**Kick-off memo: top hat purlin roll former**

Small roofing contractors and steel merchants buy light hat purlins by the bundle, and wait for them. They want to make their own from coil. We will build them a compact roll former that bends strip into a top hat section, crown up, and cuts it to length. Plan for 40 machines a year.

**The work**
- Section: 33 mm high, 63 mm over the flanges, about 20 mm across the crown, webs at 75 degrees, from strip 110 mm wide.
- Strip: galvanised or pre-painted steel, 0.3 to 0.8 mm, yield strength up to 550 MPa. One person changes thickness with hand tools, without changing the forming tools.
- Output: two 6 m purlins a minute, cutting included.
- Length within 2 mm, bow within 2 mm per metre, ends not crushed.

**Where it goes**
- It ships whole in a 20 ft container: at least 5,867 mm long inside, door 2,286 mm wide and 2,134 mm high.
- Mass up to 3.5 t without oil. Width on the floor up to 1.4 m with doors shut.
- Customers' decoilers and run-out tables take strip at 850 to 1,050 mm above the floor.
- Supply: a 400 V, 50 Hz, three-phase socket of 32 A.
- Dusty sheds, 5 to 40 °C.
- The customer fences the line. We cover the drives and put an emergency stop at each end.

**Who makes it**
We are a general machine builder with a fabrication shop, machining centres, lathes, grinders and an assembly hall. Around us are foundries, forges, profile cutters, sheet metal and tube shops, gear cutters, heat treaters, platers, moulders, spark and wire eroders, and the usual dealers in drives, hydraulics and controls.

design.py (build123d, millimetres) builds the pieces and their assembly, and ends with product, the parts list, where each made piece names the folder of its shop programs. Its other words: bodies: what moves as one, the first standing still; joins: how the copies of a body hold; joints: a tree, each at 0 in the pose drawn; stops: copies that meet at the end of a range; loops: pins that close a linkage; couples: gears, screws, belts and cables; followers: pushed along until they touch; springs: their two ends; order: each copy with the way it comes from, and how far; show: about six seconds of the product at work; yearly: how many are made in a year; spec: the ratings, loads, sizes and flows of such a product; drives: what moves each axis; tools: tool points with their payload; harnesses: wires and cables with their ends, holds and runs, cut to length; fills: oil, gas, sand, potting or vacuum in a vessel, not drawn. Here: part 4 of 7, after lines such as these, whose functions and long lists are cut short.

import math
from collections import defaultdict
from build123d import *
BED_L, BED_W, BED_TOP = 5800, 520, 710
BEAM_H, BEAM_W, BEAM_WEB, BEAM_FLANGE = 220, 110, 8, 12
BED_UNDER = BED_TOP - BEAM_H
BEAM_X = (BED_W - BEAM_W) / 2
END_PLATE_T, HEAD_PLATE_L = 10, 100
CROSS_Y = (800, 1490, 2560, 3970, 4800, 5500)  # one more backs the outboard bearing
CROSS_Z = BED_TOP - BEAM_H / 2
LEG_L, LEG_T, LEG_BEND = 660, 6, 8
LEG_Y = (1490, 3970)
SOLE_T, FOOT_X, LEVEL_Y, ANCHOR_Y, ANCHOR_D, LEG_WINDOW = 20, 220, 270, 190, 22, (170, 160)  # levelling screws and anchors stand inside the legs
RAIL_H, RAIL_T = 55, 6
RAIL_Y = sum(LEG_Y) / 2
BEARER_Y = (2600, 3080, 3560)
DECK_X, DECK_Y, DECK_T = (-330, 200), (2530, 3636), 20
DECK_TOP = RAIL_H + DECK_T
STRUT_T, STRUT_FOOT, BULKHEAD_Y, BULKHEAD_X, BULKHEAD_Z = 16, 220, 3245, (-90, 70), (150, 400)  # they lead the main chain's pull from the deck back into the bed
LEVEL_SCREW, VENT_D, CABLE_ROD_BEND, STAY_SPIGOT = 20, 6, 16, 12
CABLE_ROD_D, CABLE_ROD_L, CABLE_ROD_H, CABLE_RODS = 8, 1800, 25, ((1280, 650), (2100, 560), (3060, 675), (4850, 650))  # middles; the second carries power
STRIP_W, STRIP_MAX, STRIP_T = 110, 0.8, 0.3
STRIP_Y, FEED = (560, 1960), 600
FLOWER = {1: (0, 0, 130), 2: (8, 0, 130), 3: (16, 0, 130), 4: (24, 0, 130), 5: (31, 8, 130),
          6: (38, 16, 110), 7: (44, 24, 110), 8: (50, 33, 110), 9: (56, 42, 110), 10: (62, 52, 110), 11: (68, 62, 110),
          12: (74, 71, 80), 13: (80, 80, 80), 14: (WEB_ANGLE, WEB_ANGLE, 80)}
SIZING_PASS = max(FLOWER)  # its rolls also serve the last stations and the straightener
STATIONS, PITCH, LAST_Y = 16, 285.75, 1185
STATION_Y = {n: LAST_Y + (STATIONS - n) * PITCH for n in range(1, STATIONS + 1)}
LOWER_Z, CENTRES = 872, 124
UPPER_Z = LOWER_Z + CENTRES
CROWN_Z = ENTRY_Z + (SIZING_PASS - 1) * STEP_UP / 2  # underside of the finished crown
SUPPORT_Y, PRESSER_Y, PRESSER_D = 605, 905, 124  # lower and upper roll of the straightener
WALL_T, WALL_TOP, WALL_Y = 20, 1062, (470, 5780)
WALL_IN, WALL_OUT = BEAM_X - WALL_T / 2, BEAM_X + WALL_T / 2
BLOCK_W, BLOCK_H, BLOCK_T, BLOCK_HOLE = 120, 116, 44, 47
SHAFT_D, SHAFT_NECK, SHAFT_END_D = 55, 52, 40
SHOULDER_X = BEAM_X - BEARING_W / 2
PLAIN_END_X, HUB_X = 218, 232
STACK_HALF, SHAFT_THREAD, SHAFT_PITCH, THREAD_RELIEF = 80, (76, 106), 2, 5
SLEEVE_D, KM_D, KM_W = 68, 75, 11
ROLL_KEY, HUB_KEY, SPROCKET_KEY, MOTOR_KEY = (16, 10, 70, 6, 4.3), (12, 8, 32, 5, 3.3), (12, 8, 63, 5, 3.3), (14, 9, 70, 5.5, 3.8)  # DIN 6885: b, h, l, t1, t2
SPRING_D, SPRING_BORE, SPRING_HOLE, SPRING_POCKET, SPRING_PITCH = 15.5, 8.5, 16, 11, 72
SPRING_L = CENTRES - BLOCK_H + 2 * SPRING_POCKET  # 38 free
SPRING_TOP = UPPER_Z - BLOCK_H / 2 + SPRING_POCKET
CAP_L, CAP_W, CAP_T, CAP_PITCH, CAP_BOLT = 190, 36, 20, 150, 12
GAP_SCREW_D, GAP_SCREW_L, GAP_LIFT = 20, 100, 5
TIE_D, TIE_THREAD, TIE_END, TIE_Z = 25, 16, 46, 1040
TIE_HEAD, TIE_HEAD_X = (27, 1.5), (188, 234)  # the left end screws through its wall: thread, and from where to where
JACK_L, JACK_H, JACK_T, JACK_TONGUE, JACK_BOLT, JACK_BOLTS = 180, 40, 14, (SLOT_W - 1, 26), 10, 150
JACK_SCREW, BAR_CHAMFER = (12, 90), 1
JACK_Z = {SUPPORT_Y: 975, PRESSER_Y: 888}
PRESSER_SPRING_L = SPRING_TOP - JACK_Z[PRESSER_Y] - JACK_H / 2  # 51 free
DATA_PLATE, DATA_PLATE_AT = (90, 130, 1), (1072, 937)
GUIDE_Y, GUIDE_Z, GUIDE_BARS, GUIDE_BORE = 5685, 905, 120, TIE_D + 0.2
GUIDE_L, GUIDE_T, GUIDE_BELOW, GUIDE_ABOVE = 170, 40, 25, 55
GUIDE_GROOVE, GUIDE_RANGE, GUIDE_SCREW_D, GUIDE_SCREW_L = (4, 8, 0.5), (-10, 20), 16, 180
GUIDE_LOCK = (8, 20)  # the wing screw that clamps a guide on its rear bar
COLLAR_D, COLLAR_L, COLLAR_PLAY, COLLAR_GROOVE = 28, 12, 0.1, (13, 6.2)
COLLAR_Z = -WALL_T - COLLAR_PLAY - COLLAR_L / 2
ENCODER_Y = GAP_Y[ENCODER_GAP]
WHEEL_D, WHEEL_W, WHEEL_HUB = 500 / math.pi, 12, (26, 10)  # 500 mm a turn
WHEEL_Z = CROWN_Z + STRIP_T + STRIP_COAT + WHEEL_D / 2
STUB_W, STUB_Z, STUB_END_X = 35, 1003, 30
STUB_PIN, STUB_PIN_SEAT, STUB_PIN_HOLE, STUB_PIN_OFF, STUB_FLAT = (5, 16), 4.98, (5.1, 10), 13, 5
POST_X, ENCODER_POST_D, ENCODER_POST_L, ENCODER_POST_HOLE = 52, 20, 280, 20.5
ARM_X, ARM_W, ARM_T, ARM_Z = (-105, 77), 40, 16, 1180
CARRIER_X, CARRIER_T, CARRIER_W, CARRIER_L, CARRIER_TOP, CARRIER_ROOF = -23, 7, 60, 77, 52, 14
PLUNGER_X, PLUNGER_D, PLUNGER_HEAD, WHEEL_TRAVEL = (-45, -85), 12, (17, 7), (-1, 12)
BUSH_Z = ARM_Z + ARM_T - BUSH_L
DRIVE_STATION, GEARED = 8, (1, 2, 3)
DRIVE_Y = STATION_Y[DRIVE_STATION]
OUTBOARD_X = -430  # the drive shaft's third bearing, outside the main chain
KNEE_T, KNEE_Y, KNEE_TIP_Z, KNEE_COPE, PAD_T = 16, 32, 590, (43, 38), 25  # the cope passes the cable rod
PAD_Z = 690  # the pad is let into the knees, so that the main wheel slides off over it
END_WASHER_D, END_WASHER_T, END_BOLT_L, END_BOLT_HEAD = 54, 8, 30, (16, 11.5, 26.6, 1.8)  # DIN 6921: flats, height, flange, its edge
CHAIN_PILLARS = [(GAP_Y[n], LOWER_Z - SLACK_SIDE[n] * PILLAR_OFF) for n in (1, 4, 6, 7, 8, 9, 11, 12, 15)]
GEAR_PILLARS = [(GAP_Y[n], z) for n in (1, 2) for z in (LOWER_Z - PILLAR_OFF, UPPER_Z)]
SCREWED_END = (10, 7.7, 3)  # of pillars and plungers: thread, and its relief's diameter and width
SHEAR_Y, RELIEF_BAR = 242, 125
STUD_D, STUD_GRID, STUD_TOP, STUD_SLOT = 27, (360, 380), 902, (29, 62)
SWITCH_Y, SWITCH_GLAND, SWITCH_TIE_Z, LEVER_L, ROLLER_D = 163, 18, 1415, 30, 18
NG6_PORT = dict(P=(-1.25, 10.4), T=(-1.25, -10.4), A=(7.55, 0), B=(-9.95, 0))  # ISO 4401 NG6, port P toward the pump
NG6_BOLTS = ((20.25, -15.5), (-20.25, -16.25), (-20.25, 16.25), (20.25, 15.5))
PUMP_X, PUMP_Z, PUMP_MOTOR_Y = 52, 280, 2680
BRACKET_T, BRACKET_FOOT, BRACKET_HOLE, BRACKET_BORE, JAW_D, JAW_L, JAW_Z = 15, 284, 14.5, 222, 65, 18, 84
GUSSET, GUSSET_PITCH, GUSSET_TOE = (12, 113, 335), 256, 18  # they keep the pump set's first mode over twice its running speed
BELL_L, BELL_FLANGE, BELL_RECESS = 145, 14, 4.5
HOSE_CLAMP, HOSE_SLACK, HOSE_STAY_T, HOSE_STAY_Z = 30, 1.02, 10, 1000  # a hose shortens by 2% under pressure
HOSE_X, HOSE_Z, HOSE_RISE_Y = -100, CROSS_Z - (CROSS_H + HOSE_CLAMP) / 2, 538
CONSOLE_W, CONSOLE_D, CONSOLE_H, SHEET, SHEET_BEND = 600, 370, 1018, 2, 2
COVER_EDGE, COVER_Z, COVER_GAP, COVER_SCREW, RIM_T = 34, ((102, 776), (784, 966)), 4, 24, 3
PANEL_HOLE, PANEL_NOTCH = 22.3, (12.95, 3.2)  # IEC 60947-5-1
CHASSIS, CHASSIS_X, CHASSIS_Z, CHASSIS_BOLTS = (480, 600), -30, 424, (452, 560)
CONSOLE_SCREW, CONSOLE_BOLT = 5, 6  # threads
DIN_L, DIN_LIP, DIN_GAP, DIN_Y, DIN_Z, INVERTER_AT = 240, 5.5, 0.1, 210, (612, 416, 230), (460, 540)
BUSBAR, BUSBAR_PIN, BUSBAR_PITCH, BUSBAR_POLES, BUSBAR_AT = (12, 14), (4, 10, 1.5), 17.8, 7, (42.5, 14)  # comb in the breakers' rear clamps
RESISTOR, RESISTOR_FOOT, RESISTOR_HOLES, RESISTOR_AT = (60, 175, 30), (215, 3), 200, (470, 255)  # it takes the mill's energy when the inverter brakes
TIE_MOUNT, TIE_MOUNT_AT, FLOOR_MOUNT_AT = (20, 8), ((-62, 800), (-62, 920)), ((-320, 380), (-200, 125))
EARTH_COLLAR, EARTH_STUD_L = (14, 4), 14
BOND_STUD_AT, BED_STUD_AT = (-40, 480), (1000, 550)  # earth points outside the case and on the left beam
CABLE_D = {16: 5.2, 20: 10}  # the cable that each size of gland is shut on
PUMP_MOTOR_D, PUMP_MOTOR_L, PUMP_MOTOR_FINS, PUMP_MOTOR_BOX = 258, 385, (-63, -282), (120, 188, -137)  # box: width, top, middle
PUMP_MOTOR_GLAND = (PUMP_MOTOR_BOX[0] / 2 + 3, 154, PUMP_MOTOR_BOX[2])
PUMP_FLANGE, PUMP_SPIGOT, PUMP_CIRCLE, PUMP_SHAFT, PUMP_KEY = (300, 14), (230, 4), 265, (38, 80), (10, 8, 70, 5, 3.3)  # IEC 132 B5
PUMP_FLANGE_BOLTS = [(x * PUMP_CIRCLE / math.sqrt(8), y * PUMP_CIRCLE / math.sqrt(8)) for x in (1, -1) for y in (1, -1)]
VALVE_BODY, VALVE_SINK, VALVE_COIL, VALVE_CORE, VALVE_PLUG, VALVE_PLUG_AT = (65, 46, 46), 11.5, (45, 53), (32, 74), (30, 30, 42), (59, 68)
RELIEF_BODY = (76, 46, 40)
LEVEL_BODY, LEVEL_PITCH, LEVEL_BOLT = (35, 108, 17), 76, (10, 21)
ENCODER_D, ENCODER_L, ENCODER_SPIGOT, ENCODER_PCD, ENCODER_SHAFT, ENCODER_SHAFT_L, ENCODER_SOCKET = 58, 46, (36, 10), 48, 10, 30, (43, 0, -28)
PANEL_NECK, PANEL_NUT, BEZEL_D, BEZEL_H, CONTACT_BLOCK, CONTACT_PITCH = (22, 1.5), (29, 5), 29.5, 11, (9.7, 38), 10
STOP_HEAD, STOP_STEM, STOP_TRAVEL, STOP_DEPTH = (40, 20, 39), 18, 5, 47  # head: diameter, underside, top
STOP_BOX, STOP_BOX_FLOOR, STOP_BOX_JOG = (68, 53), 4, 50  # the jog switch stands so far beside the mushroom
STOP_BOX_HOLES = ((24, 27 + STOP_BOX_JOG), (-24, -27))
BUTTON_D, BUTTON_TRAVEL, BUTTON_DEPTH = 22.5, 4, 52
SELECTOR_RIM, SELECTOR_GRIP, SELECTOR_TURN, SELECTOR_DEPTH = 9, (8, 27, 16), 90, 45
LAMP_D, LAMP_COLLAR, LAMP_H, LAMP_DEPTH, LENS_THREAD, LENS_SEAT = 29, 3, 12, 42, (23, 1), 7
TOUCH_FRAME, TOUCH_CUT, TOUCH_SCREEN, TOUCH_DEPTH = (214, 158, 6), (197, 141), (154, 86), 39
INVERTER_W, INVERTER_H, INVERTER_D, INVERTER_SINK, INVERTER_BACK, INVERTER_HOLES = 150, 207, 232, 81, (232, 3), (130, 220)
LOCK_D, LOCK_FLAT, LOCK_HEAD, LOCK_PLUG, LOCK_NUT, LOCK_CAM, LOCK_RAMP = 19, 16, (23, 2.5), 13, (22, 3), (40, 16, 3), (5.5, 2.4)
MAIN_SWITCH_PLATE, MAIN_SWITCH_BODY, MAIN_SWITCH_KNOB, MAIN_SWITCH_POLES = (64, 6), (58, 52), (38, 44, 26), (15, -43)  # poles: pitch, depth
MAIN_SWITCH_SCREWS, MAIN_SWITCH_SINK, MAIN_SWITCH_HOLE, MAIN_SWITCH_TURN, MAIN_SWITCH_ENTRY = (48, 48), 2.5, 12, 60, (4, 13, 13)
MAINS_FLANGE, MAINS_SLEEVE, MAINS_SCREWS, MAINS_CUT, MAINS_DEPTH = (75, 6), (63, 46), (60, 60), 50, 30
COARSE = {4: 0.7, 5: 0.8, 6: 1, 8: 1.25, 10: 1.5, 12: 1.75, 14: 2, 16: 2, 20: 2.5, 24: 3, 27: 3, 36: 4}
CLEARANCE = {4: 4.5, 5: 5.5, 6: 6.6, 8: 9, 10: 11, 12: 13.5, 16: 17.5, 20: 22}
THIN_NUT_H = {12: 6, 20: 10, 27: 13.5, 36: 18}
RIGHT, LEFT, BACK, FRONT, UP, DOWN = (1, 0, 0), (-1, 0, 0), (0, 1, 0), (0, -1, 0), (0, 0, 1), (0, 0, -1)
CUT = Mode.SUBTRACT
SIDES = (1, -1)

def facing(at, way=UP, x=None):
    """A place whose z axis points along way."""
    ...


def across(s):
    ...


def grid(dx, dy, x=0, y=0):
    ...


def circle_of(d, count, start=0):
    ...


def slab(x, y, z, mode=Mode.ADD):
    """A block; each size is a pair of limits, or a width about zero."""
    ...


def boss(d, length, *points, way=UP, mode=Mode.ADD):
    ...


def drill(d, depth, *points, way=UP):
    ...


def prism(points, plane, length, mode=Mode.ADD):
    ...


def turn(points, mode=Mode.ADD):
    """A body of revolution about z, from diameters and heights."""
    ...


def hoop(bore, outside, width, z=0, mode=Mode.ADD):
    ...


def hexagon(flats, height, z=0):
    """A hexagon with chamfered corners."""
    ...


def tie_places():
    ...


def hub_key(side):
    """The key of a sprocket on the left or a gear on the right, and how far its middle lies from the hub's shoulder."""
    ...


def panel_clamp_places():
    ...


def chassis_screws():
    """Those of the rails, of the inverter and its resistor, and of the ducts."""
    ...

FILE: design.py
def make_tie_mount():
    size, height = TIE_MOUNT
    with BuildPart() as mount:
        slab(size, size, (0, 2))
        slab(8, 12, (0, height))
        slab(8, 6, (2, height - 3), CUT)
    return mount.part


def make_earth_stud():
    """The ring terminal lies between its collar and the nut."""
    with BuildPart() as stud:
        boss(*EARTH_COLLAR)
        boss(CONSOLE_BOLT, EARTH_STUD_L)
    return stud.part


def make_chassis_plate():
    with BuildPart() as plate:
        slab((-RIM_T, 0), *CHASSIS)
        fillet(plate.edges().filter_by(Axis.X), 5)
        drill(CLEARANCE[6], RIM_T, *[(0, y, z) for y, z in grid(*CHASSIS_BOLTS)], way=LEFT)
        drill(CONSOLE_SCREW, RIM_T, *[(0, y - CONSOLE_W / 2, z - CHASSIS_Z) for row in chassis_screws() for y, z in row], way=LEFT)
    return plate.part


def make_din_rail():
    half = [(13.5, 0), (13.5, 6.5), (17.5, 6.5), (17.5, 7.5), (12.5, 7.5), (12.5, 1)]  # EN 60715, 35 x 7.5
    with BuildPart() as rail:
        prism(half + [(-y, z) for y, z in half[::-1]], Plane.YZ.offset(-DIN_L / 2), DIN_L)
        drill(CLEARANCE[CONSOLE_SCREW], 1, *[(s * (DIN_L / 2 - 8), 0, 0) for s in SIDES])
    return rail.part


def make_rail_device(width, height, depth, nose, shoulder, ways):
    """A housing that clips on the rail, whose face lies DIN_LIP above its back."""
    with BuildPart() as device:
        slab(width, height, (0, DIN_LIP + shoulder))
        slab(width, nose, (0, DIN_LIP + depth))
        slab(width, 32, (0, DIN_LIP), CUT)
        slab(width, 35.2, (DIN_LIP - 1.2, DIN_LIP), CUT)
        with Locations(*[(0, s * height / 2, DIN_LIP + 0.55 * shoulder) for s in SIDES]):
            with GridLocations(width / ways, 0, ways, 1):
                Box(0.6 * width / ways, 16, 8, mode=CUT)  # wire entries
    return device.part


def busbar_pins(poles, play, mode):
    (width, length, t), (top, level) = BUSBAR_PIN, BUSBAR_AT
    with GridLocations(BUSBAR_PITCH, 0, poles, 1):
        slab(width + play, (top - length, top), (level - t / 2, level + t / 2), mode)


def make_breaker(name):
    """Each pole has a clamp for the busbar behind the one for a wire."""
    with BuildPart() as breaker:
        add(make_rail_device(*DEVICE_SIZES[name]))
        busbar_pins(DEVICE_SIZES[name][-1], 1, CUT)
    return breaker.part


def make_busbar():
    (height, depth), (top, level) = BUSBAR, BUSBAR_AT
    with BuildPart() as comb:
        slab(BUSBAR_POLES * BUSBAR_PITCH, (top, top + height), (level - depth / 2, level + depth / 2))
        busbar_pins(BUSBAR_POLES, 0, Mode.ADD)
    return comb.part

def make_braking_resistor():
    (width, length, height), (foot, t) = RESISTOR, RESISTOR_FOOT
    with BuildPart() as resistor:
        slab(width, foot, (0, t))
        slab(width, length, (0, height))
        with GridLocations(8, 0, 6, 1):
            slab(4, length, (height - 3, height), CUT)  # ribs
        drill(CLEARANCE[CONSOLE_SCREW], t, *[(0, s * RESISTOR_HOLES / 2, 0) for s in SIDES])
    return resistor.part


def make_cable_gland(d):
    with BuildPart() as gland:
        boss(d, 9, way=DOWN)
        hexagon(d + 5, 5)
        turn([(0, 5), (d + 1, 5), (d + 1, 26, 4), (0, 26)])
        hexagon(d + 5, 10, 9)
        drill(CABLE_D[d], 35, (0, 0, -9))
    return gland.part


def make_gland_nut(d):
    with BuildPart() as nut:
        hexagon(d + 6, 5)
        drill(d, 5)
    return nut.part


# ---------------------------------------------------------------- Catalogue units

def make_pump_motor_housing():
    """z = 0 is the face of the flange; the terminal box lies toward +y."""
    (front, back), (width, top, middle) = PUMP_MOTOR_FINS, PUMP_MOTOR_BOX
    with BuildPart() as housing:
        with BuildSketch(Plane.XY.offset(front)):
            Circle(PUMP_MOTOR_D / 2 - 15)
            with PolarLocations(PUMP_MOTOR_D / 2 - 13, 36):
                Rectangle(26, 4.5)
        extrude(amount=back - front)
        boss(PUMP_MOTOR_D - 10, 31, (0, 0, front), way=DOWN)  # end shield
        boss(PUMP_SPIGOT[0], PUMP_SPIGOT[1] - front, (0, 0, front))
        boss(*PUMP_FLANGE, way=DOWN)
        drill(15, PUMP_FLANGE[1], *[(x, y, 0) for x, y in PUMP_FLANGE_BOLTS], way=DOWN)
        slab(width, (0.4 * PUMP_MOTOR_D, top - 1), (middle - width / 2, middle + width / 2))
        slab(width + 4, (top - 8, top), (middle - width / 2 - 2, middle + width / 2 + 2))  # lid of the terminal box
        boss(30, 6, PUMP_MOTOR_GLAND, way=LEFT)
        drill(PUMP_SHAFT[0] + 0.2, PUMP_MOTOR_L, (0, 0, PUMP_SPIGOT[1]), way=DOWN)
    return housing.part


def make_pump_motor_cowl():
    end, mouth, inside = -PUMP_MOTOR_L, PUMP_MOTOR_FINS[1], PUMP_MOTOR_D - 15
    with BuildPart() as cowl:
        turn([(0, end), (PUMP_MOTOR_D, end, 13), (PUMP_MOTOR_D, mouth), (inside, mouth), (inside, end + 3), (0, end + 3)])
        with BuildSketch(Plane.XY.offset(end)):
            for radius in range(98, 30, -15):
                Circle(radius)
                Circle(radius - 8, mode=CUT)
            with PolarLocations(0, 3):
                Rectangle(PUMP_MOTOR_D, 10, mode=CUT)
        extrude(amount=3, mode=CUT)  # air grille
    return cowl.part


def make_pump_motor_shaft():
    d, length = PUMP_SHAFT
    with BuildPart() as shaft:
        turn([(0, 26 - PUMP_MOTOR_L), (d, 26 - PUMP_MOTOR_L), (d, length - 2), (d - 4, length), (12, length), (12, length - 24), (0, length - 24)])
        slab(PUMP_KEY[0], (0, d / 2 + PUMP_KEY[1] - PUMP_KEY[3]), ((length - PUMP_KEY[2]) / 2, (length + PUMP_KEY[2]) / 2))
        with Locations((0, 0, 52 - PUMP_MOTOR_L)):  # fan
            Cylinder(26, 41)
            with PolarLocations(57, 7):
                Box(72, 3, 41)
    return shaft.part


def make_valve_body():
    """Like the relief valve under it, it stands on the subplate at z = 0."""
    length, width, height = VALVE_BODY
    ports = [(x, y, 0) for x, y in NG6_PORT.values()]
    with BuildPart() as body:
        slab(length, width, (0, height))
        with Locations(*[(x, y, height) for x, y in NG6_BOLTS]):
            CounterBoreHole(CLEARANCE[5] / 2, 4, VALVE_SINK)
        drill(7.5, 14, *ports)
        drill(9.9, 1.3, *ports)  # O-ring seats
    return body.part


def make_valve_solenoid():
    """x = 0 is the middle of the valve."""
    root = (VALVE_BODY[0] / 2, 0, VALVE_BODY[2] / 2)
    with BuildPart() as solenoid:
        boss(*VALVE_COIL, root, way=RIGHT)
        boss(*VALVE_CORE, root, way=RIGHT)
        with Locations((VALVE_PLUG_AT[0], 0, VALVE_PLUG_AT[1] - 6)):
            Box(*VALVE_PLUG)
    return solenoid.part


def make_relief_body():
    length, width, height = RELIEF_BODY
    with BuildPart() as body:
        slab(length, width, (0, height))
        prism([(y, z + height / 2) for y, z in circle_of(25.4, 6)], Plane.YZ.offset(-length / 2 - 12), 12)  # lock nut
        boss(11, 60, (-length / 2, 0, height / 2), way=LEFT)  # adjusting screw
        drill(CLEARANCE[5], height, *[(x, y, 0) for x, y in NG6_BOLTS])
        drill(6.5, height, *[(x, y, 0) for x, y in NG6_PORT.values()])
    return body.part


def make_level_gauge():
    width, length, depth = LEVEL_BODY
    with BuildPart() as gauge:
        slab(width, length, (0, depth))
        fillet(gauge.edges().filter_by(Axis.Z), 8)
        slab(width / 2, LEVEL_PITCH - 26, (depth - 2, depth), CUT)  # window
        for s in SIDES:
            boss(*LEVEL_BOLT, (0, s * LEVEL_PITCH / 2, 0), way=DOWN)
            prism([(x, y + s * LEVEL_PITCH / 2) for x, y in circle_of(17.3, 6)], Plane.XY.offset(depth), 5)
    return gauge.part


def make_encoder_housing():
    with BuildPart() as housing:
        turn([(0, -ENCODER_L), (ENCODER_D, -ENCODER_L, 2), (ENCODER_D, 0), (0, 0)])
        boss(*ENCODER_SPIGOT)
        drill(4, 5, *[(x, y, 0) for x, y in circle_of(ENCODER_PCD, 3)], way=DOWN)
        boss(12, 17, ENCODER_SOCKET, way=LEFT)
        drill(ENCODER_SHAFT + 0.2, 42, (0, 0, ENCODER_SPIGOT[1]), way=DOWN)
    return housing.part


def make_encoder_shaft():
    with BuildPart() as shaft:
        turn([(0, -31.8), (ENCODER_SHAFT, -31.8), (ENCODER_SHAFT, ENCODER_SHAFT_L - 0.5), (ENCODER_SHAFT - 1, ENCODER_SHAFT_L), (0, ENCODER_SHAFT_L)])
    return shaft.part


def make_panel_nut():
    """Like all parts of a panel device, it is drawn from the panel's front, with z pointing out."""
    d, height = PANEL_NUT
    with BuildPart() as nut:
        hoop(PANEL_NECK[0], d, height, -SHEET - height)
        drill(2.4, height, *[(x, y, -SHEET) for x, y in circle_of(d, 12)], way=DOWN)
    return nut.part


def make_stop_body():
    with BuildPart() as body:
        turn([(0, -13), (PANEL_NECK[0], -13), (PANEL_NECK[0], 0), (BEZEL_D, 0), (BEZEL_D, BEZEL_H, 1.2), (0, BEZEL_H)])
        drill(STOP_STEM + 0.3, STOP_TRAVEL + 1, (0, 0, BEZEL_H), way=DOWN)
    return body.part


def make_stop_head():
    d, under, top = STOP_HEAD
    with BuildPart() as head:
        turn([(0, BEZEL_H - 0.8), (STOP_STEM, BEZEL_H - 0.8), (STOP_STEM, under), (d, under, 1.5), (d, top, 9.5), (0, top)])
    return head.part


def contact_blocks(count, top, depth):
    """Wires enter each block at its ends; the terminal screws are turned from behind."""
    width, length = CONTACT_BLOCK
    with GridLocations(CONTACT_PITCH, 0, count, 1):
        slab(width, length, (-depth, top))
        drill(6.5, 3, *[(0, s * (length / 2 - 5), -depth) for s in SIDES])


def make_stop_contacts():
    with BuildPart() as contacts:
        slab(BEZEL_D, BEZEL_D, (-19, -13))
        fillet(contacts.edges().filter_by(Axis.Z), 2)
        contact_blocks(2, -19, STOP_DEPTH)
    return contacts.part


def make_stop_box():
    """It comes with the collars of its button and its jog switch; z = 0 is its front, and the gland points to +x."""
    (size, depth), collar = STOP_BOX, make_selector_head()
    with BuildPart() as box:
        slab(size, (-size / 2, size / 2 + STOP_BOX_JOG), (-depth, 0))
        fillet(box.edges().filter_by(Axis.Z), 5)
        add(make_stop_body())
        with Locations((0, STOP_BOX_JOG, 0)):
            add(collar)
        boss(SWITCH_GLAND, SWITCH_GLAND, (size / 2, 0, -depth / 2), way=RIGHT)
        with Locations(*STOP_BOX_HOLES):
            CounterBoreHole(CLEARANCE[4] / 2, 4.5, depth - STOP_BOX_FLOOR)
    return box.part


def make_button_barrel():
    with BuildPart() as barrel:
        turn([(0, -18), (PANEL_NECK[0], -18), (PANEL_NECK[0], 0), (BEZEL_D, 0), (BEZEL_D, BEZEL_H - 2), (BEZEL_D - 4, BEZEL_H), (0, BEZEL_H)])
        drill(BUTTON_D + 0.3, BEZEL_H, (0, 0, 1))
        slab(PANEL_NOTCH[1] - 0.2, (0, PANEL_NOTCH[0] - 0.5), (-1.6, 0))  # key in the panel's notch
    return barrel.part


def make_button():
    with BuildPart() as button:
        turn([(0, BUTTON_TRAVEL + 1.2), (BUTTON_D, BUTTON_TRAVEL + 1.2), (BUTTON_D, BEZEL_H, 0.8), (0, BEZEL_H)])
    return button.part


def make_button_contacts(count):
    with BuildPart() as contacts:
        slab(3 * CONTACT_PITCH, 40, (-24, -14))
        fillet(contacts.edges().filter_by(Axis.Z), 2)
        drill(PANEL_NECK[0] + 0.1, 4, (0, 0, -14), way=DOWN)
        contact_blocks(count, -24, BUTTON_DEPTH)
    return contacts.part


def make_selector_head():
    with BuildPart() as head:
        turn([(0, -2), (16, -2), (16, -16), (PANEL_NECK[0], -16), (PANEL_NECK[0], 0), (BEZEL_D, 0), (BEZEL_D, SELECTOR_RIM - 1.5), (BEZEL_D - 3, SELECTOR_RIM), (0, SELECTOR_RIM)])
        drill(BUTTON_D + 0.3, SELECTOR_RIM, (0, 0, 2))
        slab(PANEL_NOTCH[1] - 0.2, (0, PANEL_NOTCH[0] - 0.5), (-1.6, 0))  # key in the panel's notch
    return head.part


def make_selector_handle(angle):
    with BuildPart() as handle:
        boss(BUTTON_D, SELECTOR_RIM - 1.5, (0, 0, 2))
        with BuildSketch(Plane.XY.offset(SELECTOR_RIM + 0.3)):
            RectangleRounded(*SELECTOR_GRIP[:2], 3.5, rotation=angle)
        extrude(amount=SELECTOR_GRIP[2], taper=3)
    return handle.part


def make_selector_contacts(count):
    with BuildPart() as contacts:
        slab(3 * CONTACT_PITCH, 34, (-20, -12))
        drill(PANEL_NECK[0] + 0.1, 4, (0, 0, -12), way=DOWN)
        contact_blocks(count, -20, SELECTOR_DEPTH)
    return contacts.part


def make_lamp_body():
    with BuildPart() as body:
        boss(LAMP_D, LAMP_COLLAR)
        boss(LENS_THREAD[0], LENS_SEAT)
        boss(PANEL_NECK[0], LAMP_DEPTH, way=DOWN)
        for s in SIDES:
            slab((s, s * LAMP_D), 13.5, (-LAMP_DEPTH, 8 - LAMP_DEPTH), CUT)
            boss(6.5, 3, (6 * s, 0, 5 - LAMP_DEPTH))  # terminal screw in its bay
    return body.part


def make_lamp_lens():
    with BuildPart() as lens:
        turn([(0, LENS_SEAT + 1), (LENS_THREAD[0], LENS_SEAT + 1), (LENS_THREAD[0], LAMP_COLLAR), (LAMP_D - 2, LAMP_COLLAR), (LAMP_D - 2, LAMP_H, 3.5), (0, LAMP_H)])
    return lens.part


def make_touch_panel():
    (width, height, front), (cut_w, cut_h) = TOUCH_FRAME, TOUCH_CUT
    with BuildPart() as panel:
        slab(width, height, (0, front))
        fillet(panel.edges().filter_by(Axis.Z), 4)
        slab(cut_w - 1, cut_h - 1, (-TOUCH_DEPTH, 0))
        slab(*TOUCH_SCREEN, (front - 1.5, front), CUT)
        with Locations((0, -cut_h / 2, -23)):
            with GridLocations(33, 0, 4, 1):
                Box(16, 16, 10, mode=CUT)  # sockets
        with Locations(*panel_clamp_places()):
            Box(10, 8, 4, mode=CUT)
    return panel.part


def make_touch_screen():
    with BuildPart() as screen:
        slab(*(v - 0.2 for v in TOUCH_SCREEN), (TOUCH_FRAME[2] - 1.5, TOUCH_FRAME[2] - 0.3))
    return screen.part


def make_inverter_sink():
    with BuildPart() as sink:
        slab(INVERTER_W, INVERTER_BACK[0], (0, INVERTER_BACK[1]))
        slab(INVERTER_W, INVERTER_H, (0, INVERTER_SINK))
        with GridLocations(19, 0, 7, 1):
            slab(11, INVERTER_H, (5, INVERTER_SINK - 4), CUT)  # air ways between the fins
        drill(CLEARANCE[CONSOLE_SCREW], INVERTER_BACK[1], *[(x, y, 0) for x, y in grid(*INVERTER_HOLES)])
    return sink.part


def make_inverter():
    with BuildPart() as housing:
        slab(INVERTER_W, INVERTER_H, (INVERTER_SINK, INVERTER_D - 2))
        fillet(housing.edges().filter_by(Axis.Y).group_by(Axis.Z)[-1], 4)
        with Locations((0, 0, (INVERTER_SINK + INVERTER_D) / 2)):
            with GridLocations(19, INVERTER_H, 6, 2):
                Box(7.5, 4, 75, mode=CUT)  # vents
        slab(70, (4, 87), (INVERTER_D - 2, INVERTER_D))  # keypad
        slab(50, (56, 76), (INVERTER_D - 1, INVERTER_D), CUT)  # display
    return housing.part


def make_lock_barrel(length):
    head, height = LOCK_HEAD
    with BuildPart() as barrel:
        boss(LOCK_D, length, way=DOWN)
        slab(LOCK_D, LOCK_FLAT, 2 * length, Mode.INTERSECT)
        turn([(0, 0), (head, 0), (head, height - 1), (head - 2, height), (0, height)])
        drill(LOCK_PLUG + 0.1, length + height, (0, 0, -length))
    return barrel.part


def make_lock_plug(length):
    (reach, width, t), root = LOCK_CAM, -length - 0.2
    with BuildPart() as plug:
        boss(LOCK_PLUG, LOCK_HEAD[1] - root, (0, 0, root))
        slab(2.3, 7.8, (-14, LOCK_HEAD[1]), CUT)  # keyway
        boss(width, t, (0, 0, root), way=DOWN)
        flank = [(width / 2, root - t), (width / 2, root - LOCK_RAMP[1]), (width / 2 - LOCK_RAMP[0], root)]  # its ramp draws the leaf into its seal
        prism(flank + [(-y, z) for y, z in flank[::-1]], Plane.YZ, reach)
        hexagon(8, 3.5, root - t - 3.5)  # screw of the cam
    return plug.part


def make_lock_nut():
    flats, height = LOCK_NUT
    with BuildPart() as nut:
        hexagon(flats, height, -SHEET - height)
        drill(LOCK_D + 0.1, height, (0, 0, -SHEET), way=DOWN)
    return nut.part


def make_main_switch_plate():
    size, t = MAIN_SWITCH_PLATE
    with BuildPart() as plate:
        slab(size, size, (0, t))
        fillet(plate.edges().filter_by(Axis.Z), 3)
        with Locations((0, 0, t)):
            CounterBoreHole(MAIN_SWITCH_HOLE / 2 - 1, MAIN_SWITCH_KNOB[0] / 2 + 0.5, 1.5)
            with PolarLocations(MAIN_SWITCH_KNOB[0] / 2 + 3, 2, 90 - MAIN_SWITCH_TURN, 2 * MAIN_SWITCH_TURN):
                Box(3, 1, 0.8, mode=CUT)  # marks of the two positions
            with Locations(*grid(*MAIN_SWITCH_SCREWS)):
                CounterBoreHole(2.1, 4.1, MAIN_SWITCH_SINK)
    return plate.part


def make_main_switch_body():
    size, depth = MAIN_SWITCH_BODY
    with BuildPart() as body:
        slab(size, size, (-depth, -SHEET))
        fillet(body.edges().filter_by(Axis.Z), 4)
        with Locations((0, 0, MAIN_SWITCH_POLES[1])):
            with GridLocations(size, MAIN_SWITCH_POLES[0], 2, 3):
                Box(*MAIN_SWITCH_ENTRY, mode=CUT)
        drill(MAIN_SWITCH_HOLE - 4, 6.5, (0, 0, -SHEET), way=DOWN)
        drill(4, 12, *[(x, y, -SHEET) for x, y in grid(*MAIN_SWITCH_SCREWS)], way=DOWN)
    return body.part


def make_main_switch_knob():
    (d, grip, height), t = MAIN_SWITCH_KNOB, MAIN_SWITCH_PLATE[1]
    with BuildPart() as knob:
        boss(d, 4.6, (0, 0, t - 1.3))
        with BuildSketch(Plane.XY.offset(t + 3)):
            SlotOverall(grip, 10, rotation=90)
        extrude(amount=height - 3, taper=3)
        boss(MAIN_SWITCH_HOLE - 4.2, 2 * t + SHEET, (0, 0, t), way=DOWN)
        drill(7, d, (-d / 2, 12, t + height / 2), way=RIGHT)  # for a padlock
    return knob.part


def make_mains_inlet():
    """IEC 60309-2, 32 A, five poles; z = 0 is the seat of its flange."""
    (size, t), (sleeve, length) = MAINS_FLANGE, MAINS_SLEEVE
    with BuildPart() as inlet:
        slab(size, size, (0, t))
        fillet(inlet.edges().filter_by(Axis.Z), 6)
        hoop(sleeve - 7, sleeve, length, t)
        slab(5, (-sleeve / 2 - 3, 1 - sleeve / 2), (t, t + length))  # key
        boss(6, length - 1, *[(x, y, t) for x, y in circle_of(30.3, 5, -90)])
        boss(MAINS_CUT - 3, MAINS_DEPTH, way=DOWN)
        drill(CLEARANCE[CONSOLE_SCREW], t, *[(x, y, 0) for x, y in grid(*MAINS_SCREWS)])
    return inlet.part


# ---------------------------------------------------------------- Pieces, their places and the order of assembly

PIECES, EARTH_STUDS, PLACES, BODIES = {}, {}, defaultdict(list), defaultdict(list, frame=[])
ORDER, JOINS, JOINTS, COUPLES, FOLLOWERS, SPRINGS, STOPS, LOOPS, HARNESSES, DUCT_EXITS, GLANDS = ([] for _ in range(11))

S235, S355, C45, D2, DC01, BRONZE = "mild steel S235", "structural steel S355", "steel C45", "tool steel D2", "steel DC01", "bronze CuSn12"
BLUE, RED, GREY, GREEN, SILVER = "#0a3cdc paint", "#cc1e28 paint", "#b9bab3 paint", "#3c4a42 paint", "#9a9b98 paint"
ZINC, BLACK, CHROME, STEEL, OILED = "zinc steel", "blackened steel", "chrome", "steel", "dark grey steel"


def made(material, finish, *names, **more):
    for name in names:
        PIECES[name] = {"folder": name.lower().replace(" ", "_"), "material": material, "finish": finish, **more}


def bought(name, what, material=None, finish=None, grams=None, **more):
    PIECES[name] = {key: value for key, value in dict(bought=what, material=material, finish=finish, grams=grams, **more).items() if value}
    return name


def thread(male, size, start, end):
    """size is a coarse metric diameter, or diameter and pitch; the ends are points, or heights on z."""
    d, pitch = size if isinstance(size, tuple) else (size, COARSE[size])
    start, end = [list(p) if isinstance(p, tuple) else [0, 0, p] for p in (start, end)]
    return {"male": male, "d": d, "pitch": pitch, "from": start, "to": end}


def bolt(d, length):
    return bought(f"Bolt M{d}x{length}", f"ISO4017 M{d}x{length}", finish=ZINC)


def cap_screw(d, length, finish=BLACK):
    return bought(f"Cap screw M{d}x{length}", f"ISO4762 M{d}x{length}", finish=finish)


def pan_screw(d, length):
    return bought(f"Pan screw M{d}x{length}", f"ISO7045 M{d}x{length}", finish=ZINC)


def set_screw(d, length):
    return bought(f"Set screw M{d}x{length}", f"ISO4026 M{d}x{length}", finish=BLACK)


def nut(d):
    return bought(f"Nut M{d}", f"ISO4032 M{d}", finish=ZINC)


def place(piece, where, body="frame"):
    """Adds a copy at a place or point, and gives its name."""
    PLACES[piece].append(where if isinstance(where, Location) else Location(where))
    name = f"{piece}-{len(PLACES[piece])}"
    BODIES[body].append(name)
    return name


def step(steps, names, way, travel):
    steps.append({"put": list(names), "from": list(way), "travel": travel} if steps else {"put": list(names)})


def fit(steps, piece, places, way=UP, travel=100, body="frame"):
    """Adds copies, and the step that brings them from way."""
    names = [place(piece, where, body) for where in places]
    step(steps, names, way, travel)
    return names


def fix(steps, piece, points, way=UP, travel=60, body="frame"):
    """The same for screws, nuts and rings, whose z axis points the way they come from."""
    return fit(steps, piece, [facing(p, way) for p in points], way, travel, body)


def group(steps, name, built, way=UP, travel=400):
    steps.append({"group": name, "steps": built})
    step(steps, ["@" + name], way, travel)


def join(how, first, second):
    """Joins each of the first copies to its partner among the second, or to the only one."""
    JOINS.extend([a, second[k % len(second)], how] for k, a in enumerate(first))


def joint(name, kind, at, axis, on="frame", **more):
    JOINTS.append({"name": name, "type": kind, "on": on, "moves": name, "at": list(at), "axis": list(axis), **more})


def lay_out_base():
    made(S235, BLUE, "Right beam", "Left beam", "Cable rod", "End plate", "Head plate", "Cross member", "Leg shell", "Leg back", "Leg sole", "Floor rail", "Bearer", "Deck", "Pump bracket", "Guard stay",
         "Bearing knee", "Bearing pad", "Deck strut", "Deck bulkhead", "Pump gusset")
    made(S355, OILED, "Shear stud")
    legs, rails = {}, {}
    for s in SIDES:
        skid = ORDER if s > 0 else []
        rails[s] = fit(skid, "Floor rail", [(s * BEAM_X, RAIL_Y, 0)])
        for y in LEG_Y:
            at = Location((s * BEAM_X, y, 0), (0, 0, 90 - 90 * s))
            leg = []
            sole = fit(leg, "Leg sole", [at])
            legs[s, y] = fit(leg, "Leg shell", [at])
            back = fit(leg, "Leg back", [at * Pos(-BEAM_W / 2, 0, SOLE_T)], across(-s))
            group(skid, f"leg {len(legs)}", leg)
            join("weld", sole + back + rails[s], legs[s, y])
        if s > 0:
            bearers = fit(ORDER, "Bearer", [Location((0, y, 0), (0, 0, 90)) for y in BEARER_Y])
        else:
            group(ORDER, "left skid", skid, LEFT)
        join("weld", bearers, rails[s])
    for k, foot in enumerate(grid(2 * FOOT_X, LEG_Y[1] - LEG_Y[0] + 2 * LEVEL_Y, 0, RAIL_Y), 1):
        steps, name = [], f"levelling screw {k}"
        fix(steps, bolt(LEVEL_SCREW, 50), [(*foot, 50)])
        fit(steps, nut(LEVEL_SCREW), [(*foot, SOLE_T)], DOWN)
        ORDER.extend([{"group": name, "steps": steps}, {"put": ["@" + name], "path": [[0, 0, 60], [-foot[0], 0, 0], [0, 0, BED_UNDER]]}])
    deck = fit(ORDER, "Deck", [(0, DECK_Y[0], RAIL_H)], UP, 500)
    bracket = fit(ORDER, "Pump bracket", [facing((PUMP_X, PUMP_MOTOR_Y - BELL_FLANGE, PUMP_Z), FRONT, DOWN)])
    gussets = fit(ORDER, "Pump gusset", [(PUMP_X + s * GUSSET_PITCH / 2, PUMP_MOTOR_Y - BELL_FLANGE - BRACKET_T, DECK_TOP) for s in SIDES], UP, 400)
    strut = fit(ORDER, "Deck strut", [(0, LEG_Y[1] - LEG_L / 2, 0)], UP, 500)
    bulkhead = fit(ORDER, "Deck bulkhead", [(0, BULKHEAD_Y, 0)], UP, 500)
    join("weld", bearers + rails[1] + rails[-1] + bracket + gussets + strut + bulkhead, deck)
    join("weld", gussets, bracket)
    join("weld", strut, legs[-1, LEG_Y[1]])
    beams = {}
    for s, beam in zip(SIDES, ("Right beam", "Left beam")):
        beams[s] = fit(ORDER, beam, [(s * BEAM_X, BED_L / 2, CROSS_Z)], across(s), 200)
        if s > 0:
            members = fit(ORDER, "Cross member", [(0, y, CROSS_Z) for y in (*CROSS_Y, DRIVE_Y)], LEFT)
        join("weld", members + [legs[s, y][0] for y in LEG_Y], beams[s])
    join("weld", strut + bulkhead, beams[-1])
    plates = fit(ORDER, "Head plate", [(0, END_PLATE_T, BED_TOP - BEAM_FLANGE)])
    plates += fit(ORDER, "End plate", [Location((0, y, BED_UNDER), (0, 0, angle)) for y, angle in ((END_PLATE_T, 0), (BED_L - END_PLATE_T, 180))], UP, 250)
    for s in SIDES:
        studs = fit(ORDER, "Shear stud", [(x, y, BED_TOP) for x, y in grid(*STUD_GRID, 0, SHEAR_Y) if x * s > 0])
        join("weld", plates + studs, beams[s])
    join("weld", fix(ORDER, "Guard stay", [(-BEAM_X - BEAM_WEB / 2, DRIVE_Y + s * PITCH / 2, CROSS_Z) for s in SIDES], LEFT), beams[-1])
    join("weld", fix(ORDER, "Cable rod", [(-BEAM_X - BEAM_WEB / 2, *p) for p in CABLE_RODS], LEFT), beams[-1])
    knees = fit(ORDER, "Bearing knee", [(0, DRIVE_Y + s * KNEE_Y, 0) for s in SIDES], LEFT)
    join("weld", knees, beams[-1])
    join("weld", knees, fit(ORDER, "Bearing pad", [(OUTBOARD_X, DRIVE_Y, PAD_Z)]))
    earth = [place(bolt(CONSOLE_BOLT, 16), facing((BEAM_WEB / 2 - BEAM_X, *BED_STUD_AT), RIGHT))]
    ORDER.append({"put": earth, "path": [[BEAM_W, 0, 0], [0, 0, BEAM_H]]})
    lay_out_earth_nut(ORDER, "bed", earth, facing((-BEAM_X - BEAM_WEB / 2, *BED_STUD_AT), LEFT))


def lay_out_walls():
    """Both walls are welded on, milled in one holding and painted before any rod or guide goes in."""
    tapped = lambda size, places: [thread(False, size, *[(s * WALL_T / 2, y, z - BED_TOP) for s in SIDES]) for y, z in places]
    made(S235, BLUE, "Right wall", threads=tapped(SCREWED_END[0], GEAR_PILLARS))
    made(S235, BLUE, "Left wall", threads=tapped(SCREWED_END[0], CHAIN_PILLARS) + tapped(TIE_HEAD, tie_places()))
    made(S235, BLUE, "Hose stay")
    made(C45, BLACK, "Tie rod", threads=[thread(True, TIE_HEAD, *[-x for x in TIE_HEAD_X])])
    bought("Tie rod nut", "ISO4035 M{}x{}".format(*TIE_HEAD), finish=ZINC)
    made(C45, ZINC, "Entry guide", threads=[thread(False, GUIDE_SCREW_D, 0, GUIDE_T)])
    made(C45, ZINC, "Guide screw", threads=[thread(True, GUIDE_SCREW_D, -GUIDE_SCREW_L, -WALL_T - 3 * COLLAR_L)])
    made("aluminium 5052-H32", "white paint", "Data plate")
    bought("Guide lock", "wing screw DIN 316 M{} x {}, brass tip".format(*GUIDE_LOCK), STEEL, ZINC, 24, threads=[thread(True, GUIDE_LOCK[0], 0, -GUIDE_LOCK[1])])
    bought("Set collar", "set collar DIN 705 A 16", STEEL, BLACK, 38, threads=[thread(False, 6, (-GUIDE_SCREW_D / 2, 0, COLLAR_L / 2), (-COLLAR_D / 2, 0, COLLAR_L / 2))])
    join("weld", fit(ORDER, "Right wall", [(BEAM_X, 0, BED_TOP)]), ["Right beam-1"])
    join("weld", fit(ORDER, "Left wall", [(-BEAM_X, 0, BED_TOP)]), ["Left beam-1"])
    join("weld", fit(ORDER, "Hose stay", [(0, HOSE_RISE_Y - HOSE_CLAMP / 2, HOSE_STAY_Z)]), ["Left wall-1"])
    guide_x = STRIP_W / 2 - GUIDE_GROOVE[1]
    guides = {s: fit(ORDER, "Entry guide", [facing((s * guide_x, GUIDE_Y, GUIDE_Z), across(s))], UP, 200, f"{side} guide")[0] for s, side in zip(SIDES, ("right", "left"))}
    bars = fit(ORDER, "Tie rod", [facing((0, y, z), RIGHT) for y, z in tie_places()], LEFT, 480)
    fix(ORDER, nut(TIE_THREAD), [(WALL_OUT, y, z) for y, z in tie_places()], RIGHT)
    fix(ORDER, "Tie rod nut", [(-WALL_OUT, y, z) for y, z in tie_places()], LEFT)
    for s, side in zip(SIDES, ("right", "left")):
        knob, advance = f"{side} guide screw", COARSE[GUIDE_SCREW_D] / 360
        fit(ORDER, "Set collar", [facing((s * (WALL_IN - COLLAR_L - COLLAR_PLAY), GUIDE_Y, GUIDE_Z), across(s))], UP, 200, knob)
        screw = fix(ORDER, "Guide screw", [(s * WALL_OUT, GUIDE_Y, GUIDE_Z)], across(s), 200, knob)
        fix(ORDER, set_screw(6, 8), [(s * (WALL_OUT + COLLAR_Z), GUIDE_Y, GUIDE_Z + COLLAR_GROOVE[0] / 2 + 8)], UP, 200, knob)
        lock, seat = f"{side} guide lock", (s * (guide_x + GUIDE_T / 2), GUIDE_Y + (GUIDE_BARS + TIE_D) / 2 + GUIDE_LOCK[1], GUIDE_Z)
        clamped = fix(ORDER, "Guide lock", [seat], BACK, 30, lock) + [bars[-2]]
        joint(knob, "hinge", (s * BEAM_X, GUIDE_Y, GUIDE_Z), across(-s), range=[v / advance for v in GUIDE_RANGE], after={lock: 360})
        joint(f"{side} guide", "slide", (s * guide_x, GUIDE_Y, GUIDE_Z), across(s), range=list(GUIDE_RANGE), holds_by=clamped)
        joint(lock, "screw", seat, BACK, f"{side} guide", pitch=COARSE[GUIDE_LOCK[0]], range=[0, 3600], comes_out=True)
        COUPLES.append({"follows": f"{side} guide", "drive": knob, "ratio": advance, "between": [guides[s], screw[0]]})
    join("glue", fix(ORDER, "Data plate", [(WALL_OUT, *DATA_PLATE_AT)], RIGHT), ["Right wall-1"])


def lay_out_shaft(body, carrier, shaft, roll, number, y, z):
    """A shaft with its roll, bearings and blocks, built aside and lowered into the slots. Gives the roll and the two blocks."""
    steps, blocks, width = [], {}, FLOWER[number][2]
    middle = facing((0, y, z), RIGHT)
    shaft = fit(steps, shaft, [middle], body=body)
    fit(steps, f"Sleeve {width}", [middle * Pos(0, 0, -STACK_HALF)], RIGHT, 360, body)
    fit(steps, "Roll key", [middle * Pos(SHAFT_D / 2 - ROLL_KEY[3], 0, 0)], DOWN, 20, body)
    roll = fit(steps, roll, [middle], RIGHT, 360, body)
    for piece, x in ((f"Sleeve {width}", width / 2), ("Shaft nut", STACK_HALF), ("Shaft nut", STACK_HALF + KM_W)):  # the second nut locks the first
        fix(steps, piece, [(x, y, z)], RIGHT, 300, body)
    for s in SIDES:
        way = across(s)
        seat = facing((s * SHOULDER_X, y, z), way)
        rings = [place("Bearing inner ring", seat, body), place("Bearing outer ring", seat, carrier)]
        step(steps, rings, way, 180)
        join("press", rings[:1], shaft)
        pockets = s if z == LOWER_Z else -s
        blocks[s] = fit(steps, "Bearing block", [facing((s * BEAM_X, y, z), way, (0, pockets, 0))], way, 200, carrier)[0]
        join("press", rings[1:], [blocks[s]])
    group(ORDER, body, steps, UP, 300)
    joint(body, "hinge", (0, y, z), RIGHT, carrier)
    return roll[0], blocks


def lay_out_upper_shaft(label, shaft, roll, number, y, spring="Die spring", fitted=SPRING_L):
    """Springs lift the upper blocks against the two gap screws."""
    gap, seat = f"gap {label}", SPRING_TOP - fitted
    feet = grid(2 * BEAM_X, SPRING_PITCH, 0, y)
    for name, foot in zip(fit(ORDER, spring, [(*p, seat) for p in feet], UP, 160), feet):
        SPRINGS.append({"copy": name, "from": ["frame", [*foot, seat]], "to": [gap, [*foot, SPRING_TOP]]})
    joint(gap, "slide", (0, y, UPPER_Z), UP, range=[0, GAP_LIFT])
    roll, blocks = lay_out_shaft(f"upper roll {label}", gap, shaft, roll, number, y, UPPER_Z)
    turns = 360 * GAP_LIFT / COARSE[GAP_SCREW_D]
    for s, side in zip(SIDES, ("right", "left")):
        body = f"{side} gap screw {label}"
        screw = place("Gap screw", (s * BEAM_X, y, UPPER_Z + BLOCK_H / 2 + GAP_SCREW_L), body)
        place("Lock nut", (s * BEAM_X, y, WALL_TOP + CAP_T), body)
        joint(body, "screw", (s * BEAM_X, y, WALL_TOP), UP, pitch=COARSE[GAP_SCREW_D], range=[0, turns], **({"after": {f"right gap screw {label}": turns}} if s < 0 else {}))
    FOLLOWERS.append({"joint": gap, "between": [blocks[-1], screw], "toward": 1})
    return roll


def lay_out_jack_bars():
    """Their screws hold the straightener's lower blocks down and stop its upper blocks."""
    for s in SIDES:
        for piece, y, face, way in (("Support screw", SUPPORT_Y, LOWER_Z + BLOCK_H / 2, UP), ("Presser screw", PRESSER_Y, UPPER_Z - BLOCK_H / 2, DOWN)):
            steps = []
            fix(steps, "Jack bar", [(s * WALL_OUT, y, JACK_Z[y])], across(s))
            fix(steps, "Jack nut", [(s * BEAM_X, y, JACK_Z[y] + way[2] * JACK_H / 2)], way)
            fix(steps, piece, [(s * BEAM_X, y, face + way[2] * JACK_SCREW[1])], way, 100)
            group(ORDER, f"jack bar {len(PLACES['Jack bar'])}", steps, across(s), 60)
        fix(ORDER, bolt(JACK_BOLT, 30), [(s * (WALL_OUT + JACK_T), y + k * JACK_BOLTS / 2, z) for y, z in JACK_Z.items() for k in SIDES], across(s))

def lay_out_mill():
    made(C45, CHROME, "Idle shaft", "Upper gear shaft", "Lower shaft", "Lower gear shaft", "Drive shaft", "Presser roll", *[f"{half} roll {n}" for half in ("Lower", "Upper") for n in FLOWER])
    made(S235, CHROME, *sorted({f"Sleeve {width}" for *_, width in FLOWER.values()}))
    made("cast iron GJL-300", ZINC, "Bearing block")
    made(S235, ZINC, "Cap bar", threads=[thread(False, GAP_SCREW_D, 0, CAP_T)])
    made(S235, ZINC, "Jack bar", threads=[thread(False, JACK_SCREW[0], *[(s * JACK_H / 2, 0, -WALL_T / 2) for s in SIDES])])
    bought("Roll key", "parallel key DIN6885 A 16 x 10 x 70", C45, STEEL, 84)
    bought("Shaft nut", "slotted lock nut KM11, M55 x 2", STEEL, CHROME, 160, threads=[thread(False, (SHAFT_D, SHAFT_PITCH), 0, KM_W)])
    unit = "ball bearing 6209-2RS, sealed on both sides, greased for life"
    bought("Bearing inner ring", unit, "bearing steel 100Cr6", STEEL, 140)
    bought("Bearing outer ring", unit, "bearing steel 100Cr6", STEEL, 280)
    bought("Die spring", "flat-wire compression spring ISO 10243 blue, 16 x 38 free, 33.9 N/mm", "spring steel", "blue paint", 19)
    bought("Gap screw", f"ISO4026 M{GAP_SCREW_D}x{GAP_SCREW_L}", finish=BLACK)
    bought("Lock nut", f"ISO4035 M{GAP_SCREW_D}", finish=ZINC)
    bought("Presser spring", "flat-wire compression spring ISO 10243 blue, 16 x 51 free, 26.4 N/mm", "spring steel", BLACK, 26)
    for name, finish in (("Support screw", BLACK), ("Presser screw", "brass")):
        bought(name, "ISO4017 M{}x{}".format(*JACK_SCREW), finish=finish)
    bought("Jack nut", f"ISO4035 M{JACK_SCREW[0]}", finish=ZINC)
    bought("Purlin", f"the work: pre-painted steel strip {STRIP_W} x {STRIP_T}, as it leaves the rolls", "galvanised steel DX51D", "#f0582e paint", 363)
    lower, upper, passes = {}, {}, {n: min(n, SIZING_PASS) for n in STATION_Y}
    for n, y in STATION_Y.items():
        shaft = "Drive shaft" if n == DRIVE_STATION else "Lower gear shaft" if n in GEARED else "Lower shaft"
        lower[n], _ = lay_out_shaft(f"lower roll {n}", "frame", shaft, f"Lower roll {passes[n]}", passes[n], y, LOWER_Z)
    support, _ = lay_out_shaft("lower roll straightener", "frame", "Idle shaft", f"Lower roll {SIZING_PASS}", SIZING_PASS, SUPPORT_Y, LOWER_Z)
    lay_out_jack_bars()
    fit(ORDER, "Purlin", [(0, STRIP_Y[0], CROWN_Z)], FRONT, 1600, "feed")
    for n, y in STATION_Y.items():
        upper[n] = lay_out_upper_shaft(n, "Upper gear shaft" if n in GEARED else "Idle shaft", f"Upper roll {passes[n]}", passes[n], y)
    presser = lay_out_upper_shaft("straightener", "Idle shaft", "Presser roll", SIZING_PASS, PRESSER_Y, "Presser spring", PRESSER_SPRING_L)
    joint("feed", "slide", (0, LAST_Y, CROWN_Z), FRONT, range=[0, FEED], comes_out=True)
    COUPLES.append({"follows": "feed", "drive": f"lower roll {STATIONS}", "between": ["Purlin-1", lower[STATIONS]], "friction": True})
    # Upper rolls without gears idle, and turn where the strip is under them
    turned = {"lower roll straightener": support, "upper roll straightener": presser, **{f"upper roll {n}": upper[n] for n, y in STATION_Y.items() if y < STRIP_Y[1]}}
    for body, roll in turned.items():
        COUPLES.append({"follows": body, "drive": "feed", "between": [roll, "Purlin-1"], "friction": True})
    caps = [(s * BEAM_X, y) for y in (*STATION_Y.values(), PRESSER_Y) for s in SIDES]
    fit(ORDER, "Cap bar", [(*p, WALL_TOP) for p in caps])
    fix(ORDER, bolt(12, 40), [(x, y + s * CAP_PITCH / 2, WALL_TOP + CAP_T) for x, y in caps for s in SIDES])
    for piece in ("Gap screw", "Lock nut"):
        step(ORDER, [f"{piece}-{k + 1}" for k in range(len(caps))], UP, 90)


def lay_out_encoder():
    made(S235, ZINC, "Encoder stub", "Encoder arm")
    made("aluminium 6061-T6", "black paint", "Encoder carrier", threads=[thread(False, 10, *[(x - CARRIER_X, 0, CARRIER_TOP - z) for z in (0, CARRIER_ROOF)]) for x in PLUNGER_X])
    made("aluminium 6061-T6", "aluminium", "Measuring wheel")
    made("spring steel", ZINC, "Wheel spring")
    made(BRONZE, "bronze", "Plunger bush")
    made(C45, ZINC, "Wheel plunger", threads=[thread(True, SCREWED_END[0], -SCREWED_END[2], 1 - CARRIER_ROOF)])
    unit = "shaft encoder 58 clamp, 2048 a turn, 24 V"
    bought("Encoder", unit, "aluminium", "dark grey paint", 240, threads=[thread(False, 4, (x, y, 0), (x, y, -5)) for x, y in circle_of(ENCODER_PCD, 3)])
    bought("Encoder shaft", unit, "stainless steel", STEEL, 51)
    bought("Encoder post", f"ROD M20x{ENCODER_POST_L}", finish=ZINC)
    y, lift, wheel, seat = ENCODER_Y, "wheel lift", "measuring wheel", STUB_Z + STUB_W / 2 - STUB_FLAT
    pin = fit(ORDER, bought("Stub dowel", "ISO2338 {}x{}".format(*STUB_PIN)), [facing((WALL_IN - STUB_PIN[1] / 2, y, STUB_Z - STUB_PIN_OFF), RIGHT)], LEFT, 30)
    join("press", pin, ["Right wall-1"])
    fit(ORDER, "Encoder stub", [facing((0, y, STUB_Z), RIGHT)], LEFT, 60)
    fix(ORDER, nut(TIE_THREAD), [(WALL_OUT, y, STUB_Z)], RIGHT)
    fix(ORDER, "Encoder post", [(POST_X, y, STUB_Z - STUB_W / 2 + 5 + ENCODER_POST_L)], UP, 120)
    fix(ORDER, "Lock nut", [(POST_X, y, seat)], UP, 300)
    fix(ORDER, "Lock nut", [(POST_X, y, ARM_Z - THIN_NUT_H[20])], UP, 150)
    steps, face, top = [], facing((CARRIER_X - CARRIER_T, y, WHEEL_Z), RIGHT) * Rot(0, 0, -120), WHEEL_Z + CARRIER_TOP
    fit(steps, "Encoder carrier", [(CARRIER_X, y, WHEEL_Z)], body=lift)
    step(steps, [place("Encoder", face, lift), place("Encoder shaft", face, wheel)], LEFT, 110)
    fix(steps, cap_screw(4, 10), [(CARRIER_X, y + u, WHEEL_Z + v) for u, v in circle_of(ENCODER_PCD, 3, -90)], RIGHT, 40, lift)
    fix(steps, "Measuring wheel", [(0, y, WHEEL_Z)], RIGHT, 40, wheel)
    fix(steps, set_screw(5, 8), [(-(WHEEL_W + WHEEL_HUB[1]) / 2, y, WHEEL_Z + ENCODER_SHAFT / 2 + 8)], UP, 90, wheel)
    for name, x in zip(fit(steps, "Wheel spring", [(x, y, top) for x in PLUNGER_X]), PLUNGER_X):
        SPRINGS.append({"copy": name, "from": [lift, [x, y, top]], "to": ["frame", [x, y, BUSH_Z]]})
    bushed = []
    arm = fit(bushed, "Encoder arm", [(0, y, ARM_Z)])
    join("press", fit(bushed, "Plunger bush", [(x, y, BUSH_Z) for x in PLUNGER_X], DOWN, 30), arm)
    group(steps, "bushed arm", bushed, UP, 100)
    fix(steps, "Wheel plunger", [(x, y, top) for x in PLUNGER_X], UP, 160, lift)
    group(ORDER, "measuring head", steps, UP, 350)
    fix(ORDER, "Lock nut", [(POST_X, y, ARM_Z + ARM_T)], UP, 100)
    joint(lift, "slide", (PLUNGER_X[0], y, ARM_Z), UP, range=list(WHEEL_TRAVEL))
    joint(wheel, "hinge", (0, y, WHEEL_Z), RIGHT, lift)
    FOLLOWERS.append({"joint": lift, "between": ["Measuring wheel-1", "Purlin-1"], "toward": -1})
    COUPLES.append({"follows": wheel, "drive": "feed", "between": ["Measuring wheel-1", "Purlin-1"], "friction": True})


def lay_out_hubs(s, key_piece, hubs):
    """Keys and hubs on one side; hubs lists piece, body, y and z. Gives each body's hub."""
    (key, middle), seats = hub_key(s), {body: facing((s * HUB_X, y, z), across(s)) for _, body, y, z in hubs}
    step(ORDER, [place(key_piece, at * Pos(SHAFT_END_D / 2 - key[3], 0, middle), body) for body, at in seats.items()], DOWN, 20)
    names = {body: place(piece, seats[body], body) for piece, body, _, _ in hubs}
    for level in sorted({z for *_, z in hubs}):
        step(ORDER, [names[body] for _, body, _, z in hubs if z == level], across(s), 250)
    return names


def lay_out_end_bolts(s, length, ends):
    """Washer and serrated bolt draw what sits on a shaft's end against its shoulder; ends lists body, y and z."""
    for piece, x in (("End washer", HUB_X + length), ("End bolt", HUB_X + length + END_WASHER_T)):
        step(ORDER, [place(piece, facing((s * x, y, z), across(s)), body) for body, y, z in ends], across(s), 60)
